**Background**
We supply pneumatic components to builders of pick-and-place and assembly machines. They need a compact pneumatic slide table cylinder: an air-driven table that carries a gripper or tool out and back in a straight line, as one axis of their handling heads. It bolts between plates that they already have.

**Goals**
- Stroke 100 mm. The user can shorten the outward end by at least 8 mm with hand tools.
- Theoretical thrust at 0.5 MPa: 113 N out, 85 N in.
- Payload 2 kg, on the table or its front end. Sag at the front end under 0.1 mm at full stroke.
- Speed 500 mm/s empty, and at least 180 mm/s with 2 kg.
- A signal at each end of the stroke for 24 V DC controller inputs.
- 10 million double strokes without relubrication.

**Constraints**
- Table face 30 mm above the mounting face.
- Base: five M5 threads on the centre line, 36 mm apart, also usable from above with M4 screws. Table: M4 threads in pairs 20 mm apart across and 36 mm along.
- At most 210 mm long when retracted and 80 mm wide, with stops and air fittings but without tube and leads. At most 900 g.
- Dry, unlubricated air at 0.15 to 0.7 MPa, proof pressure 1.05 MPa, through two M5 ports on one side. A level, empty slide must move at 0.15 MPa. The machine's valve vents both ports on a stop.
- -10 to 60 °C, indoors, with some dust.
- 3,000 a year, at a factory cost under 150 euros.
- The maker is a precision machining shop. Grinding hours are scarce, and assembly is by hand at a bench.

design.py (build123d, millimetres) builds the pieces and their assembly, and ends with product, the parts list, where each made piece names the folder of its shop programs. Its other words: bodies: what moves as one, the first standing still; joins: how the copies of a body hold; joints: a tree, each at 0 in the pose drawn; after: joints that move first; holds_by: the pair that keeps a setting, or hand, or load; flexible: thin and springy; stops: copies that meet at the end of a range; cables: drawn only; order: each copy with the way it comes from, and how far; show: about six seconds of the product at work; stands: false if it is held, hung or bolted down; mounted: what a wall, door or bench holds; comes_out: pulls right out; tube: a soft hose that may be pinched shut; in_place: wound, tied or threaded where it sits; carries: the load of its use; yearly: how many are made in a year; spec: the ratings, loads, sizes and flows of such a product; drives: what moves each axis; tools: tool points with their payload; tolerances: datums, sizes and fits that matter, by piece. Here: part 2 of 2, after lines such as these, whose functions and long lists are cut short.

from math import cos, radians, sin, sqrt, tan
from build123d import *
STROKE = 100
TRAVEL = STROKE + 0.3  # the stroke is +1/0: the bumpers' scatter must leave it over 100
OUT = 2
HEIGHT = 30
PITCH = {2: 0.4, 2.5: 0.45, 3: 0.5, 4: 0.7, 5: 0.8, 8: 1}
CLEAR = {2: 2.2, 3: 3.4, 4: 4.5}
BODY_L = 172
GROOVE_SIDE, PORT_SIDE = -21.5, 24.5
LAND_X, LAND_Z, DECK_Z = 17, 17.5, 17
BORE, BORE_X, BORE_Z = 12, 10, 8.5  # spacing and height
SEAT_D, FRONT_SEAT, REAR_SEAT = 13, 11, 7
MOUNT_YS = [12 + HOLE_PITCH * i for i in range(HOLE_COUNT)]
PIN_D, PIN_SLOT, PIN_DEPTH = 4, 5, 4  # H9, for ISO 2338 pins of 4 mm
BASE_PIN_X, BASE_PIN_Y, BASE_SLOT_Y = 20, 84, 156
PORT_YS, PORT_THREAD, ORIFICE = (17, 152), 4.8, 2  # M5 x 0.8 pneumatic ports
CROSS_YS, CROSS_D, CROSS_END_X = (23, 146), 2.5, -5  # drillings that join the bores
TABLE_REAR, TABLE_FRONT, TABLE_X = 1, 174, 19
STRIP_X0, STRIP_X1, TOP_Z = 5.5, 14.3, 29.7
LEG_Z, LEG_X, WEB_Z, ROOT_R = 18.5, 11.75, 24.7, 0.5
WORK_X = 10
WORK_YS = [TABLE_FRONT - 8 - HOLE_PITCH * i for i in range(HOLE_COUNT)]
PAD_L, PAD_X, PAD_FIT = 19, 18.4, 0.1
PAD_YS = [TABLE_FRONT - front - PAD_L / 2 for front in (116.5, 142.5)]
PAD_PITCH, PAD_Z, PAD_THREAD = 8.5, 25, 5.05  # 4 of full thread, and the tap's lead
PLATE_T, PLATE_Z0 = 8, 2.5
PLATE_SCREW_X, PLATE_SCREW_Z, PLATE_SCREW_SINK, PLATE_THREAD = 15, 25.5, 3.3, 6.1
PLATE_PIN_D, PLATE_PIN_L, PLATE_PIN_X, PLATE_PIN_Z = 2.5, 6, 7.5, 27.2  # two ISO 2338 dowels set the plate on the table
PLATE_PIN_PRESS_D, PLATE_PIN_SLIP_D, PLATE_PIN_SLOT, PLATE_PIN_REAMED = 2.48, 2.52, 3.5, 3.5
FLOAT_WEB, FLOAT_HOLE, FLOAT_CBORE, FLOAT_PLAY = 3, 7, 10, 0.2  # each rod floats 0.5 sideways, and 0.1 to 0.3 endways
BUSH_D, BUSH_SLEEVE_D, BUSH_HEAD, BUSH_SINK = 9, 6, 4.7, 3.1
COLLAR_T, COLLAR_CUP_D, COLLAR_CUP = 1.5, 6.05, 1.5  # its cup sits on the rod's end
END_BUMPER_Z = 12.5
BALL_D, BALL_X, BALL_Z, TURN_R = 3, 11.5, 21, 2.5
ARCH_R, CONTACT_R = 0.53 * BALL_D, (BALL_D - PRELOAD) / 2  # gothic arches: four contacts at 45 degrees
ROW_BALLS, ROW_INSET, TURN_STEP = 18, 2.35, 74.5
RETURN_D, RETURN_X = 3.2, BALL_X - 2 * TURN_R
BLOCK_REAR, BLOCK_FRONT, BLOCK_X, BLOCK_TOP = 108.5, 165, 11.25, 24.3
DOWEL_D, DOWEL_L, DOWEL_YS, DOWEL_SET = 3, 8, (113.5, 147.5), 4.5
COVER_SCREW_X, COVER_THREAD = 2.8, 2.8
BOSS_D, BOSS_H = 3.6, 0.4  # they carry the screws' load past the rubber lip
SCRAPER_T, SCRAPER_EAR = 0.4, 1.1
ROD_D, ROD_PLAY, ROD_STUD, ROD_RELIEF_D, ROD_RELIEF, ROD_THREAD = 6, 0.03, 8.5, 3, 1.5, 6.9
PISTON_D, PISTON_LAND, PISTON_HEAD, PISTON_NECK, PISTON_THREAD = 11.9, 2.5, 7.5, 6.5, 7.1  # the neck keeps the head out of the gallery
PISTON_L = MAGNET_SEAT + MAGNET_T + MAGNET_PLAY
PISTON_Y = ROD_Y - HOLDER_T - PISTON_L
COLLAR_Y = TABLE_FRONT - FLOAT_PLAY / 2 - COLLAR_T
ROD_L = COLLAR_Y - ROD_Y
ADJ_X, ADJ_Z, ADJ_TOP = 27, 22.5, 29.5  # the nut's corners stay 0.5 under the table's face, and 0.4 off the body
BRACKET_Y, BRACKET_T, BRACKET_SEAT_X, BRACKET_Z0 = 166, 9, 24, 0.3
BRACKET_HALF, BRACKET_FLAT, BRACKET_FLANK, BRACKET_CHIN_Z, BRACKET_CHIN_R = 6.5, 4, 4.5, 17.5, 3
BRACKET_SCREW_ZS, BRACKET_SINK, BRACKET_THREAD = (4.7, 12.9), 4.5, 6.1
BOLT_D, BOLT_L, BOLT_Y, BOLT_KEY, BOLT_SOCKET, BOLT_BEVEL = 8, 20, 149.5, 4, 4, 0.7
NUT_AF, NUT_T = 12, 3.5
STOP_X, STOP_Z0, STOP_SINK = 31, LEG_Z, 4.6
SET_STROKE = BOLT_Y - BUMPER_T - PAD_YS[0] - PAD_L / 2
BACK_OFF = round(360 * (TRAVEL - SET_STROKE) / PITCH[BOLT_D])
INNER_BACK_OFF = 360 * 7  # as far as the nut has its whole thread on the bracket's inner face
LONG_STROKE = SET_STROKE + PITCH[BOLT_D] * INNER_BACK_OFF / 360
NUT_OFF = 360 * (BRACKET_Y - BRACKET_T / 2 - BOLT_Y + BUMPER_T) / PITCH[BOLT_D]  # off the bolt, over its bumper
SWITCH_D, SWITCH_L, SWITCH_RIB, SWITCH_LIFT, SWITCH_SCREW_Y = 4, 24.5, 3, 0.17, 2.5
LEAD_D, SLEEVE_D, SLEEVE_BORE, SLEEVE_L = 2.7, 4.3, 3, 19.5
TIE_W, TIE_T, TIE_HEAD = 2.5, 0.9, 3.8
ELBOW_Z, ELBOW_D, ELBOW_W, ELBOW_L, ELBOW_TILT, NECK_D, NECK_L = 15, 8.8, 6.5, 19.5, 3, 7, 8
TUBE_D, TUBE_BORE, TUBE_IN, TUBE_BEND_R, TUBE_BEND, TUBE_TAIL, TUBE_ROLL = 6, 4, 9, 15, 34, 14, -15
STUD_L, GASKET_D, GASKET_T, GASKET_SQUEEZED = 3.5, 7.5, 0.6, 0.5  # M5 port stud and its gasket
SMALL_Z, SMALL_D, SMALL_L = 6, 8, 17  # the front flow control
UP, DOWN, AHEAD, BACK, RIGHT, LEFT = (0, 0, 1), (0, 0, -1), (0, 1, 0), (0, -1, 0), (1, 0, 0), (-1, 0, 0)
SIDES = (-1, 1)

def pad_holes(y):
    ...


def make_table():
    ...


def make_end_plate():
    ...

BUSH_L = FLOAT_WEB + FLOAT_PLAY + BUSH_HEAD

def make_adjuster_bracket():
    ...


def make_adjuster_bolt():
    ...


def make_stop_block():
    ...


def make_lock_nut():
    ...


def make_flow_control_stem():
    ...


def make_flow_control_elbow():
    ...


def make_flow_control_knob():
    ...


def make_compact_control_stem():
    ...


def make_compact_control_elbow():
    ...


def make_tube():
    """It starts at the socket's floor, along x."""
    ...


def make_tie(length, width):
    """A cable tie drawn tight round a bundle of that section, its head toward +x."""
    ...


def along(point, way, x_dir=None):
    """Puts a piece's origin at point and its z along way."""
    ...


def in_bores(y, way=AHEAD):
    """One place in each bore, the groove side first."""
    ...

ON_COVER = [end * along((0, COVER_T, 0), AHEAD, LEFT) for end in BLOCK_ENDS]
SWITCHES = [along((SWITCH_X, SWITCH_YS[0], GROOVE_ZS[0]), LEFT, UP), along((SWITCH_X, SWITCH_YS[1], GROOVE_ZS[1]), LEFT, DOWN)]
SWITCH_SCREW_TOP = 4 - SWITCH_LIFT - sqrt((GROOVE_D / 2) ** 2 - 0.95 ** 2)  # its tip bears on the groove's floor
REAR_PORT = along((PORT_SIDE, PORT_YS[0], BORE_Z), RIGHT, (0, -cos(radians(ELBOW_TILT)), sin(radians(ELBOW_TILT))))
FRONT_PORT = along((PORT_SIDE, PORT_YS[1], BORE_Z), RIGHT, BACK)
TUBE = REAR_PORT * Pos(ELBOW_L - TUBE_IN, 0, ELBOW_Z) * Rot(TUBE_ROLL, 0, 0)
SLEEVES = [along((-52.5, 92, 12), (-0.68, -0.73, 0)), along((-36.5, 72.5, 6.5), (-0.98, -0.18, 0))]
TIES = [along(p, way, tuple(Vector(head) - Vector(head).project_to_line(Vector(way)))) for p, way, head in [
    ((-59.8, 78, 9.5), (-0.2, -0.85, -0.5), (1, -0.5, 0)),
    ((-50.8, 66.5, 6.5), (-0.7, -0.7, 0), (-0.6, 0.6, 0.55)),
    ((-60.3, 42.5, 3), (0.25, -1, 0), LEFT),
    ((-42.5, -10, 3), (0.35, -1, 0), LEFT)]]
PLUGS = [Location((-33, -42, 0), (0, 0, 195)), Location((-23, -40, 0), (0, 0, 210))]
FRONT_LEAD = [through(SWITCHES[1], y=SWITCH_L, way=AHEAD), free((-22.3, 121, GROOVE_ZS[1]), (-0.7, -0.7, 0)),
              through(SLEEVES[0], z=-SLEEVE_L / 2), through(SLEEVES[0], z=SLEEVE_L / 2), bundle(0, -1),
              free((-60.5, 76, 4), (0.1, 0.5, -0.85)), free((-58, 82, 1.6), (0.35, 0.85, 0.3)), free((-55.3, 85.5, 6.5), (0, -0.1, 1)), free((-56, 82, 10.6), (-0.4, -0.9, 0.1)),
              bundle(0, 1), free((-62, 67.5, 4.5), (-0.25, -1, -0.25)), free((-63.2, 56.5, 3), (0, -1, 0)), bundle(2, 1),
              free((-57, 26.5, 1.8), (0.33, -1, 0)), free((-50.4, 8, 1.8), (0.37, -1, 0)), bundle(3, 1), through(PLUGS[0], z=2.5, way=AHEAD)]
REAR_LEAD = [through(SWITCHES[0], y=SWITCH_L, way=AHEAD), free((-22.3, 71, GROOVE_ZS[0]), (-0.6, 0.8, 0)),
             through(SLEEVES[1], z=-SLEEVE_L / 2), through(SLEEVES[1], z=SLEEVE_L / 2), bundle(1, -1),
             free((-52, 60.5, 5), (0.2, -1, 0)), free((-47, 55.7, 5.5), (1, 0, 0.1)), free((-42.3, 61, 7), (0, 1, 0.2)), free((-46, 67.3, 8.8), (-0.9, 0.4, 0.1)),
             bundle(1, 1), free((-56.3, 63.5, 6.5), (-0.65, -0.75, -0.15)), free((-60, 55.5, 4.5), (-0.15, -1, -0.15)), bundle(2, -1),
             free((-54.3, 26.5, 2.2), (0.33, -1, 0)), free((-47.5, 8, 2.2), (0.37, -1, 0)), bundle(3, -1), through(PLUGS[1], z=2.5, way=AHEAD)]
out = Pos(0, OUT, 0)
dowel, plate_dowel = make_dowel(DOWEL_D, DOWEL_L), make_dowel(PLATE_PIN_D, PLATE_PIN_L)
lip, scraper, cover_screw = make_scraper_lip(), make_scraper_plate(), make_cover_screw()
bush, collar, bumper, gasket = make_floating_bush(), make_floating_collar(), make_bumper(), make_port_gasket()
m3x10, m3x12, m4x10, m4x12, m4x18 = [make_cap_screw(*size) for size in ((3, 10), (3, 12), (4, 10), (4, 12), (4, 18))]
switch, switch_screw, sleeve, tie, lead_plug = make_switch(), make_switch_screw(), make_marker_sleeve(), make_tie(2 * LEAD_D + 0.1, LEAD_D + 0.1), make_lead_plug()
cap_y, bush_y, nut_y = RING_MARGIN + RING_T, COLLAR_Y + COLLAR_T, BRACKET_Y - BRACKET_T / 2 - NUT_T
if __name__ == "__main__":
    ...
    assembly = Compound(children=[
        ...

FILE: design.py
        *[p * Pos(0, 0, BOSS_H) * scraper for p in ON_COVER],  # Scraper plate
        *[p * Pos(s * COVER_SCREW_X, 0, BOSS_H + SCRAPER_T) * cover_screw for p in ON_COVER for s in SIDES],  # Cover screw
        out * make_table(),  # Table-1
        *[out * along((s * PLATE_PIN_X, TABLE_FRONT - PLATE_PIN_L / 2, PLATE_PIN_Z), AHEAD) * plate_dowel for s in SIDES],  # End plate dowel
        out * Pos(0, TABLE_FRONT, 0) * make_end_plate(),  # End plate-1
        *[out * along((s * PLATE_SCREW_X, TABLE_FRONT + PLATE_T - PLATE_SCREW_SINK, PLATE_SCREW_Z), AHEAD) * m3x10 for s in SIDES],  # End plate screw
        out * along((0, TABLE_FRONT, END_BUMPER_Z), BACK) * bumper,  # Bumper-1
        *[out * p * collar for p in in_bores(COLLAR_Y)],  # Floating collar
        *[out * p * bush for p in in_bores(bush_y)],  # Floating bush
        *[out * p * m3x12 for p in in_bores(bush_y + BUSH_L - BUSH_SINK)],  # Rod screw
        out * Pos(0, PAD_YS[0], 0) * make_stop_block(),  # Stop block-1
        *[out * along((STOP_X - STOP_SINK, y, PAD_Z), RIGHT) * m4x12 for y in pad_holes(PAD_YS[0])],  # Stop block screw
        Pos(0, BRACKET_Y, 0) * make_adjuster_bracket(),  # Adjuster bracket-1
        *[along((ADJ_X + BRACKET_HALF - BRACKET_SINK, BRACKET_Y, z), RIGHT) * m4x10 for z in BRACKET_SCREW_ZS],  # Bracket screw
        along((ADJ_X, BOLT_Y, ADJ_Z), AHEAD) * make_adjuster_bolt(),  # Adjuster bolt-1
        along((ADJ_X, BOLT_Y, ADJ_Z), BACK) * bumper,  # Bumper-2
        along((ADJ_X, nut_y, ADJ_Z), AHEAD) * make_lock_nut(),  # Lock nut-1
        *[port * Pos(0, 0, GASKET_SQUEEZED / 2) * gasket for port in (REAR_PORT, FRONT_PORT)],  # Port gasket
        REAR_PORT * make_flow_control_stem(),  # Flow control stem-1
        REAR_PORT * Pos(0, 0, ELBOW_Z) * make_flow_control_elbow(),  # Flow control elbow-1
        REAR_PORT * Pos(0, 0, ELBOW_Z + ELBOW_W / 2) * make_flow_control_knob(),  # Flow control knob-1
        REAR_PORT * along((NECK_L - TIE_HEAD / 2 - 0.1, 0, ELBOW_Z), RIGHT, (0, -1, -0.35)) * make_tie(NECK_D, NECK_D),  # Neck tie-1
        TUBE * make_tube(),  # Air tube-1
        FRONT_PORT * make_compact_control_stem(),  # Compact control stem-1
        FRONT_PORT * Pos(0, 0, SMALL_Z) * make_compact_control_elbow(),  # Compact control elbow-1
        *[p * switch for p in SWITCHES],  # Auto switch
        *[p * Pos(0, SWITCH_SCREW_Y, SWITCH_SCREW_TOP) * switch_screw for p in SWITCHES],  # Switch screw
        *[p * sleeve for p in SLEEVES],  # Marker sleeve
        *[p * tie for p in TIES],  # Cable tie
        *[p * lead_plug for p in PLUGS],  # Lead plug
    ])


# ================================================================ product

def copies(name, *numbers):
    return [f"{name}-{n}" for n in numbers or (1, 2)]


def put(names, way, travel):
    return {"put": [names] if isinstance(names, str) else names, "from": list(way), "travel": travel}


def made(folder, material, finish, **more):
    return {"folder": folder, "material": material, "finish": finish, **more}


def thread(male, d, start, end):
    return {"male": male, "d": d, "pitch": PITCH[d], "from": list(start), "to": list(end)}


def cylinder_steps(n):
    """The rod cover goes on from the stud end, so that its seal never crosses the spanner flats; the whole cartridge goes in, and comes out, at the front."""
    return [{"group": f"head cap {n}", "steps": [{"put": [f"Head cap-{n}"]}, put(f"O-ring-{n}", AHEAD, 6)]},
            put(f"@head cap {n}", BACK, 12),
            {"group": f"rod cover {n}", "steps": [{"put": [f"Rod cover-{n}"]}, put(f"O-ring-{n + 2}", AHEAD, 8), put(f"Rod seal-{n}", AHEAD, 6), put(f"Seal support-{n}", AHEAD, 4)]},
            {"group": f"piston {n}", "steps": [{"put": [f"Piston-{n}"]}, put(f"Piston seal-{n}", BACK, 8), *([put("Magnet-1", AHEAD, 6)] if n == 1 else [])]},
            {"group": f"cartridge {n}", "steps": [{"put": [f"Piston rod-{n}"]}, put(f"@rod cover {n}", BACK, 126), put(f"Rod bumper-{n}", BACK, 14),
                                                  put(f"Magnet holder-{n}", BACK, 12), put(f"@piston {n}", BACK, 10)]},
            put(f"@cartridge {n}", AHEAD, 135)]


def cover_steps(n, way):
    return [{"put": [f"Guide cover-{n}"]}, *[put(copies("Ball", *[6 * n - 5 + k + 3 * s for s in (0, 1)]), way, 8) for k in (1, 0, 2)],
            put(copies("Return guide", 2 * n - 1, 2 * n), way, 6)]


def closing_steps(n, way):
    return [put(names, way, 22) for names in (f"@guide cover {n}", f"Scraper lip-{n}", f"Scraper plate-{n}", copies("Cover screw", 2 * n - 1, 2 * n))]


def ball_row(row):
    return copies("Ball", *range(13 + row * ROW_BALLS, 13 + (row + 1) * ROW_BALLS))


def flanks(way, y):
    """The tolerance of a piece's two raceways, each at a line of contact."""
    contact = round(CONTACT_R / sqrt(2), 2)
    return [{"at": [side * (BALL_X + way * contact), y, BALL_Z - contact], "position": 0.01, "ra": 0.2} for side in SIDES]


BLOCK_Y = (BLOCK_REAR + BLOCK_FRONT) / 2
FLOW_CONTROL = "elbow flow control, meter-out, push-lock knob, M5 x 0.8 with gasket, 6 mm tube, 1 MPa"
COMPACT_CONTROL = "compact elbow flow control, meter-out, slotted needle, M5 x 0.8 with gasket, 4 mm tube, 1 MPa"
TOOL_POINT = [0, (TABLE_FRONT + TABLE_REAR) / 2 + OUT, HEIGHT]

product = {
    "name": "Pneumatic slide table, 12 mm twin bore, 100 mm stroke",
    "yearly": 3000,
    "pieces": {
        "Body": made("body", "aluminium 6063-T6", "aluminium"),
        "Table": made("table", "stainless steel 420", "stainless steel"),
        "Guide block": made("guide_block", "stainless steel 420", "stainless steel"),
        "End plate": made("end_plate", "aluminium 7075-T6", "aluminium"),
        "Guide cover": made("guide_cover", "acetal (POM)", "black plastic"),
        "Return guide": made("return_guide", "acetal (POM)", "black plastic"),
        "Scraper lip": made("scraper_lip", "rubber NBR", "black rubber"),
        "Scraper plate": made("scraper_plate", "stainless steel 304", "stainless steel"),
        "Piston rod": made("piston_rod", "stainless steel 303", "stainless steel", threads=[thread(True, 4, (0, 0, -ROD_STUD), (0, 0, -ROD_RELIEF))]),
        "Piston": made("piston", "aluminium 6061-T6", "aluminium", threads=[thread(False, 4, (0, 0, PISTON_L), (0, 0, PISTON_L - PISTON_THREAD))]),
        "Magnet holder": made("magnet_holder", "aluminium 6061-T6", "aluminium"),
        "Rod bumper": made("rod_bumper", "TPU", "#c9b070 plastic"),
        "Rod cover": made("rod_cover", "aluminium 6061-T6", "aluminium"),
        "Seal support": made("seal_support", "brass C360", "nickel"),
        "Head cap": made("head_cap", "acetal (POM)", "black plastic"),
        "Floating bush": made("floating_bush", "stainless steel 303", "stainless steel"),
        "Floating collar": made("floating_collar", "stainless steel 303", "stainless steel"),
        "Bumper": made("bumper", "TPU", "#c9b070 plastic"),
        "Adjuster bracket": made("adjuster_bracket", "aluminium 6061-T6", "aluminium",
                                 threads=[thread(False, BOLT_D, (ADJ_X, -BRACKET_T / 2, ADJ_Z), (ADJ_X, BRACKET_T / 2, ADJ_Z))]),
        "Adjuster bolt": made("adjuster_bolt", "free-cutting steel 11SMnPb30", "nickel", threads=[thread(True, BOLT_D, (0, 0, 0), (0, 0, BOLT_L))]),
        "Stop block": made("stop_block", "aluminium 6061-T6", "aluminium"),
        "Ball": {"bought": "bearing ball 3 mm, ISO 3290 G5, in gauges of 1 um from -10 to +10, one gauge to a guide", "material": "bearing steel 100Cr6", "finish": "chrome", "grams": 0.11},
        "Passage plug": {"bought": "BALL 3"},
        "Dowel": {"bought": "ISO2338 3x8"},
        "End plate dowel": {"bought": "ISO2338 2.5x6"},
        "O-ring": {"bought": "ORING 10.5x1.5", "material": "rubber NBR"},
        "Piston seal": {"bought": "low-friction pneumatic piston seal 12 x 8 x 1.4, double-acting, NBR 60 Shore A", "material": "rubber NBR", "finish": "black rubber", "grams": 0.1},
        "Rod seal": {"bought": "pneumatic U-cup rod seal 6 x 9 x 2.5, NBR", "material": "rubber NBR", "finish": "black rubber", "grams": 0.1},
        "Retaining ring": {"bought": "internal circlip 13 x 1 with inverted lugs", "material": "spring steel", "finish": "blackened steel", "flexible": True, "grams": 0.4},
        # The magnet is matched to the switches: the return field of a sintered one would trip them again on either side
        "Magnet": {"bought": "plastic-bonded NdFeB ring magnet 11 x 7 x 3, axially magnetised, Br 0.5 T", "finish": "black plastic", "grams": 0.85},
        "Guide bolt": {"bought": "ISO4762 M4x18"},
        "Cover screw": {"bought": "ISO7045 M2x8"},
        "End plate screw": {"bought": "ISO4762 M3x10", "finish": "zinc steel"},
        "Rod screw": {"bought": "ISO4762 M3x12", "finish": "zinc steel"},
        "Stop block screw": {"bought": "ISO4762 M4x12", "finish": "zinc steel"},
        "Bracket screw": {"bought": "ISO4762 M4x10", "finish": "zinc steel"},
        "Lock nut": {"bought": "thin lock nut M8 x 1, 12 across flats, 3.5 thick", "material": "steel", "finish": "nickel", "grams": 2,
                     "threads": [thread(False, BOLT_D, (0, 0, 0), (0, 0, NUT_T))]},
        "Port gasket": {"bought": "sealing washer for M5 air ports, 5 x 7.5 x 0.6, NBR", "material": "rubber NBR", "finish": "black rubber", "grams": 0.02},
        "Flow control stem": {"bought": FLOW_CONTROL, "material": "brass", "finish": "nickel", "grams": 6, "threads": [thread(True, 5, (0, 0, 0), (0, 0, -STUD_L))]},
        "Flow control elbow": {"bought": FLOW_CONTROL, "material": "PBT", "finish": "#d3cdc2 plastic", "grams": 2.5},
        "Flow control knob": {"bought": FLOW_CONTROL, "material": "acetal (POM)", "finish": "#bdb6ab plastic", "grams": 0.5},
        "Compact control stem": {"bought": COMPACT_CONTROL, "material": "brass", "finish": "nickel", "grams": 3.5, "threads": [thread(True, 5, (0, 0, 0), (0, 0, -STUD_L))]},
        "Compact control elbow": {"bought": COMPACT_CONTROL, "material": "PBT", "finish": "#d3cdc2 plastic", "grams": 1},
        "Air tube": {"bought": "polyurethane air tube 6 x 4, 0.8 MPa", "material": "TPU", "finish": "#2b8fd8 plastic", "tube": TUBE_D, "grams": 0.6},
        "Auto switch": {"bought": "reed position sensor for a 4 mm round groove, 2-wire, 24 V DC, 40 mA, operates at 3 mT, with lamp", "material": "PBT", "finish": "#c9c7c0 plastic", "grams": 3,
                        "threads": [thread(False, 2.5, (0, SWITCH_SCREW_Y, SWITCH_D / 2), (0, SWITCH_SCREW_Y, -SWITCH_D / 2))]},
        "Switch screw": {"bought": "ISO4026 M2.5x4", "finish": "blackened steel"},
        "Marker sleeve": {"bought": "PVC wire marker sleeve, 3 mm bore", "material": "PVC", "finish": "#e6e1d8 plastic", "grams": 0.2},
        "Cable tie": {"bought": "nylon cable tie 2.5 x 100", "material": "PA6", "finish": "black plastic", "flexible": True, "grams": 0.1},
        "Neck tie": {"bought": "nylon cable tie 2.5 x 100", "material": "PA6", "finish": "black plastic", "flexible": True, "grams": 0.1},
        "Lead plug": {"bought": "keyed 2-pole wire plug, 2.5 mm pitch, 3 A", "material": "PA6", "finish": "#e9e6d4 plastic", "grams": 0.6},
    },
    "bodies": {
        "base": ["Body-1"],
        "table": ["Table-1", "End plate-1", "Bumper-1", "Stop block-1", "Magnet-1",
                  *[c for name in ("End plate dowel", "End plate screw", "Stop block screw", "Floating bush", "Floating collar", "Rod screw", "Piston rod", "Piston",
                                   "Piston seal", "Magnet holder", "Rod bumper") for c in copies(name)]],
        "adjuster": ["Adjuster bolt-1", "Bumper-2"],
        "lock nut": ["Lock nut-1"],
    },
    "joins": [
        *[[c, "Body-1", "press"] for c in copies("Passage plug") + copies("Dowel")],
        *[[c, "End plate-1", "press"] for c in copies("End plate dowel")],
        *[[c, "Body-1", "snap"] for c in copies("Retaining ring", 1, 2, 3, 4)],
        *[[f"Rod bumper-{n}", f"Piston rod-{n}", "press"] for n in (1, 2)],
        ["Bumper-1", "End plate-1", "snap"],
        ["Bumper-2", "Adjuster bolt-1", "snap"],
        ["Air tube-1", "Flow control elbow-1", "press"],  # pushed in, and gripped by the fitting's own collet
        ["Neck tie-1", "Flow control elbow-1", "tie"],
    ],
    "joints": [
        # As set, the stop block meets the adjuster's bumper at SET_STROKE. There is no brake: vented, an upright slide drops.
        {"name": "slide", "type": "slide", "on": "base", "moves": "table", "at": [0, BLOCK_Y, BALL_Z], "axis": list(AHEAD),
         "range": [-OUT, TRAVEL - OUT], "after": {"lock nut": BACK_OFF, "adjuster": BACK_OFF}},
        {"name": "adjuster", "type": "screw", "on": "base", "moves": "adjuster", "at": [ADJ_X, BRACKET_Y, ADJ_Z], "axis": list(AHEAD),
         "pitch": PITCH[BOLT_D], "range": [0, BACK_OFF], "after": {"lock nut": BACK_OFF}, "holds_by": ["Lock nut-1", "Adjuster bolt-1"]},
        # On the bracket's inner face the nut locks strokes of 90 to 97 mm. For longer ones it is taken off and locked on the outer face,
        # where 6 to 9 mm of the bolt then stand out; its joint stays on the inner face and runs out to the bolt's tip
        {"name": "lock nut", "type": "screw", "on": "adjuster", "moves": "lock nut", "at": [ADJ_X, BRACKET_Y - BRACKET_T / 2, ADJ_Z], "axis": list(BACK),
         "pitch": PITCH[BOLT_D], "range": [0, NUT_OFF], "comes_out": True, "holds_by": ["Lock nut-1", "Adjuster bracket-1"]},
    ],
    "stops": [
        {"joint": "slide", "at": -OUT, "between": ["Bumper-1", "Body-1"]},
        {"joint": "slide", "at": TRAVEL - OUT, "between": ["Rod bumper-1", "Rod cover-1"]},
        {"joint": "adjuster", "at": BACK_OFF, "between": ["Lock nut-1", "Adjuster bracket-1"]},
    ],
    # The bumpers take 0.055 J, so speed and load trade off: the flow controls are set to 500 mm/s for the bare table, 270 with 1 kg and 210 with 2 kg.
    "drives": [{"joint": "slide", "by": ["Body-1", "Piston-1"], "rated": 113, "peak": 158, "speed": 500}],  # 226 mm2 at 0.5 and 0.7 MPa
    "tools": [{"on": "Table-1", "at": TOOL_POINT, "payload_kg": 2}],
    # Air: 0.15 to 0.7 MPa from the machine's 5/2 valve. The rear port drives the table out, the front port brings it home; the machine's stop button vents both.
    # 24 V DC, 5 to 40 mA from the machine's controller: two 2-wire reed switches, each on its own input through its own 2-core lead and plug.
    "cables": [{"d": LEAD_D, "finish": "#d0cbc3 plastic", "through": lead} for lead in (FRONT_LEAD, REAR_LEAD)],
    # Thread lock on the rods' studs (0.5 N m, the piston in a soft collet), the M2 screws (0.06 N m), the M3 screws (1.2 N m) and the M4 screws (2 N m).
    # The rod screws are snugged with the table at home, which centres the bushes, and tightened against a spanner on the rods' flats.
    "order": [
        {"put": ["Body-1"]},
        put(copies("Passage plug"), RIGHT, 6),
        put(copies("Dowel"), UP, 8),
        *cylinder_steps(1),
        *cylinder_steps(2),
        put(copies("Retaining ring", 1, 2), BACK, 6),
        put(copies("Retaining ring", 3, 4), AHEAD, 8),
        {"group": "guide cover 1", "steps": cover_steps(1, AHEAD)},
        {"group": "guide cover 2", "steps": cover_steps(2, BACK)},
        # The guide is filled lying flat, in grease. The table goes over the empty block first, so that no ball ever lies in an open groove;
        # the gauged balls are then fed in from the front, and the table is drawn back to roll them home.
        {"group": "guide", "steps": [
            {"put": ["Guide block-1"]}, *closing_steps(1, BACK),
            put("Table-1", BACK, 80),
            *[put(list(four), AHEAD, 70) for four in zip(*map(ball_row, range(4)))],
            *closing_steps(2, AHEAD)]},
        put("@guide", UP, 10),
        put(copies("Guide bolt"), DOWN, 26),
        put(copies("Floating collar"), AHEAD, 4),
        {"group": "end plate", "steps": [{"put": ["End plate-1"]}, put(copies("End plate dowel"), BACK, 5), put("Bumper-1", BACK, 5)]},
        put("@end plate", AHEAD, 10),
        put(copies("End plate screw"), AHEAD, 15),
        put(copies("Floating bush"), AHEAD, 10),
        put(copies("Rod screw"), AHEAD, 17),
        put("Stop block-1", RIGHT, 5),
        put(copies("Stop block screw"), RIGHT, 19),
        {"group": "adjuster", "steps": [{"put": ["Adjuster bolt-1"]}, put("Bumper-2", BACK, 5), put("Adjuster bracket-1", AHEAD, 10), put("Lock nut-1", BACK, 15)]},
        put("@adjuster", RIGHT, 10),
        put(copies("Bracket screw"), RIGHT, 16),
        put(copies("Port gasket"), RIGHT, 4),
        put(["Compact control stem-1", "Compact control elbow-1"], RIGHT, 12),
        put(["Flow control stem-1", "Flow control elbow-1", "Flow control knob-1"], RIGHT, 6),
        put("Air tube-1", (0, -cos(radians(ELBOW_TILT)), sin(radians(ELBOW_TILT))), 13),
        {"put": ["Neck tie-1"], "in_place": "tied"},
        put("Auto switch-1", BACK, 66),
        put("Auto switch-2", BACK, 154),
        put(copies("Switch screw"), LEFT, 6),
        {"put": copies("Marker sleeve"), "in_place": "threaded"},
        {"put": copies("Cable tie", 1, 2, 3, 4), "in_place": "tied"},
        put(copies("Lead plug"), UP, 10),
    ],
    "show": [
        {"move": {"slide": SET_STROKE - OUT}, "seconds": 0.8},
        {"move": {"slide": -OUT}, "seconds": 0.8},
        {"move": {"lock nut": INNER_BACK_OFF, "adjuster": INNER_BACK_OFF}, "seconds": 1.4},
        {"move": {"slide": LONG_STROKE - OUT}, "seconds": 1},
        {"move": {"slide": -OUT}, "seconds": 1},
        {"move": {"slide": LONG_STROKE - OUT}, "seconds": 0.6},
        {"move": {"slide": 0}, "seconds": 0.6},
    ],
    # The locating holes are H9. The land is held closely and the guide is ground, so that the height keeps within 0.08.
    # The raceways lie within the reach of the balls' gauges; each bore is in line with its rod cover's seat; the floating joints never clamp.
    "tolerances": {
        "Body": {"general": "ISO 2768-mK", "datums": [[BORE_X, BODY_L / 2, 0], [PORT_SIDE, BODY_L / 2, BORE_Z], [0, 0, LAND_Z - 2]],
                 "features": [{"at": [BASE_PIN_X, BASE_PIN_Y, PIN_DEPTH / 2], "size": "H9"}, {"at": [BORE_X, BODY_L / 2, LAND_Z], "place": 0.03},
                              *[{"at": [s * BORE_X, BODY_L / 2, BORE_Z], "d": BORE, "size": "H8", "position": 0.04, "ra": 0.4} for s in SIDES],
                              *[{"at": [s * BORE_X, BODY_L - FRONT_SEAT / 2, BORE_Z], "d": SEAT_D, "size": "H8", "position": 0.04} for s in SIDES]]},
        "Table": {"general": "ISO 2768-mK", "datums": [[WORK_X, MOUNT_YS[2], HEIGHT], [TABLE_X, MOUNT_YS[2], BALL_Z], [0, TABLE_FRONT, WEB_Z + 2]],
                  "features": [{"at": [0, WORK_YS[0], TOP_Z - PIN_DEPTH / 2], "size": "H9"}, *flanks(1, MOUNT_YS[2])]},
        "Guide block": {"general": "ISO 2768-mK", "datums": [[RETURN_X, BLOCK_Y, LAND_Z], [0, DOWEL_YS[0], BALL_Z]], "features": flanks(-1, BLOCK_Y)},
        "End plate": {"general": "ISO 2768-mK", "datums": [[0, 0, LEG_Z - 1], [-PLATE_PIN_X, PLATE_PIN_REAMED / 2, PLATE_PIN_Z]],
                      "features": [{"at": [s * (BORE_X + (FLOAT_HOLE + FLOAT_CBORE) / 4), FLOAT_WEB, BORE_Z], "place": 0.05} for s in SIDES]},
        "Floating bush": {"general": "ISO 2768-mK", "datums": [[(CLEAR[3] + BUSH_SLEEVE_D) / 4, 0, 0]],
                          "features": [{"at": [(BUSH_SLEEVE_D + BUSH_D) / 4, 0, FLOAT_WEB + FLOAT_PLAY], "place": 0.04}]},
        "Floating collar": {"general": "ISO 2768-mK", "datums": [[COLLAR_CUP_D / 2, 0, COLLAR_T]], "features": [{"at": [(CLEAR[3] + COLLAR_CUP_D) / 4, 0, 0], "place": 0.03}]},
        "Piston rod": {"general": "ISO 2768-mK", "datums": [[ROD_D / 3, 0, 0]], "features": [{"at": [0, ROD_D / 3 + 0.2, ROD_L], "place": 0.05}]},
    },
    "stands": False,
    "mounted": ["Body-1"],
    "carries": [{"on": ["Table-1"], "newtons": 20}],
    "spec": {
        "size": [None, None, HEIGHT],
        "grams": 790,
        "volts": 24,
        "celsius": [-10, 60],
        "work": [{"drive": "slide", "by": "fluid", "out": "slide", "travel": STROKE, "newtons": 85, "rated": 113}],
        # proof pressure; full thrust; and the knock of 0.055 J on the adjuster's bumper
        "loads": [{"in": "Body-1", "bar": 10.5}, {"on": "End plate-1", "newtons": 158, "way": list(BACK)},
                  {"on": "Stop block-1", "newtons": 300, "way": list(BACK), "at": [ADJ_X, PAD_YS[0] + PAD_L / 2 + OUT, ADJ_Z]},
                  {"on": "Adjuster bolt-1", "newtons": 300, "way": list(AHEAD), "at": [ADJ_X, BOLT_Y, ADJ_Z]}],
        "flows": [{"of": "air", "bar": 7, "in": list((TUBE * Pos(TUBE_IN, 0, 0)).position), "out": [-BORE_X, PISTON_Y - 5, BORE_Z], "bore": ORIFICE},
                  {"of": "air", "bar": 7, "in": list((FRONT_PORT * Pos(SMALL_L - 1, 0, SMALL_Z)).position), "out": [-BORE_X, CROSS_YS[1] - 10, BORE_Z + 4.5], "bore": ORIFICE}],
    },
}
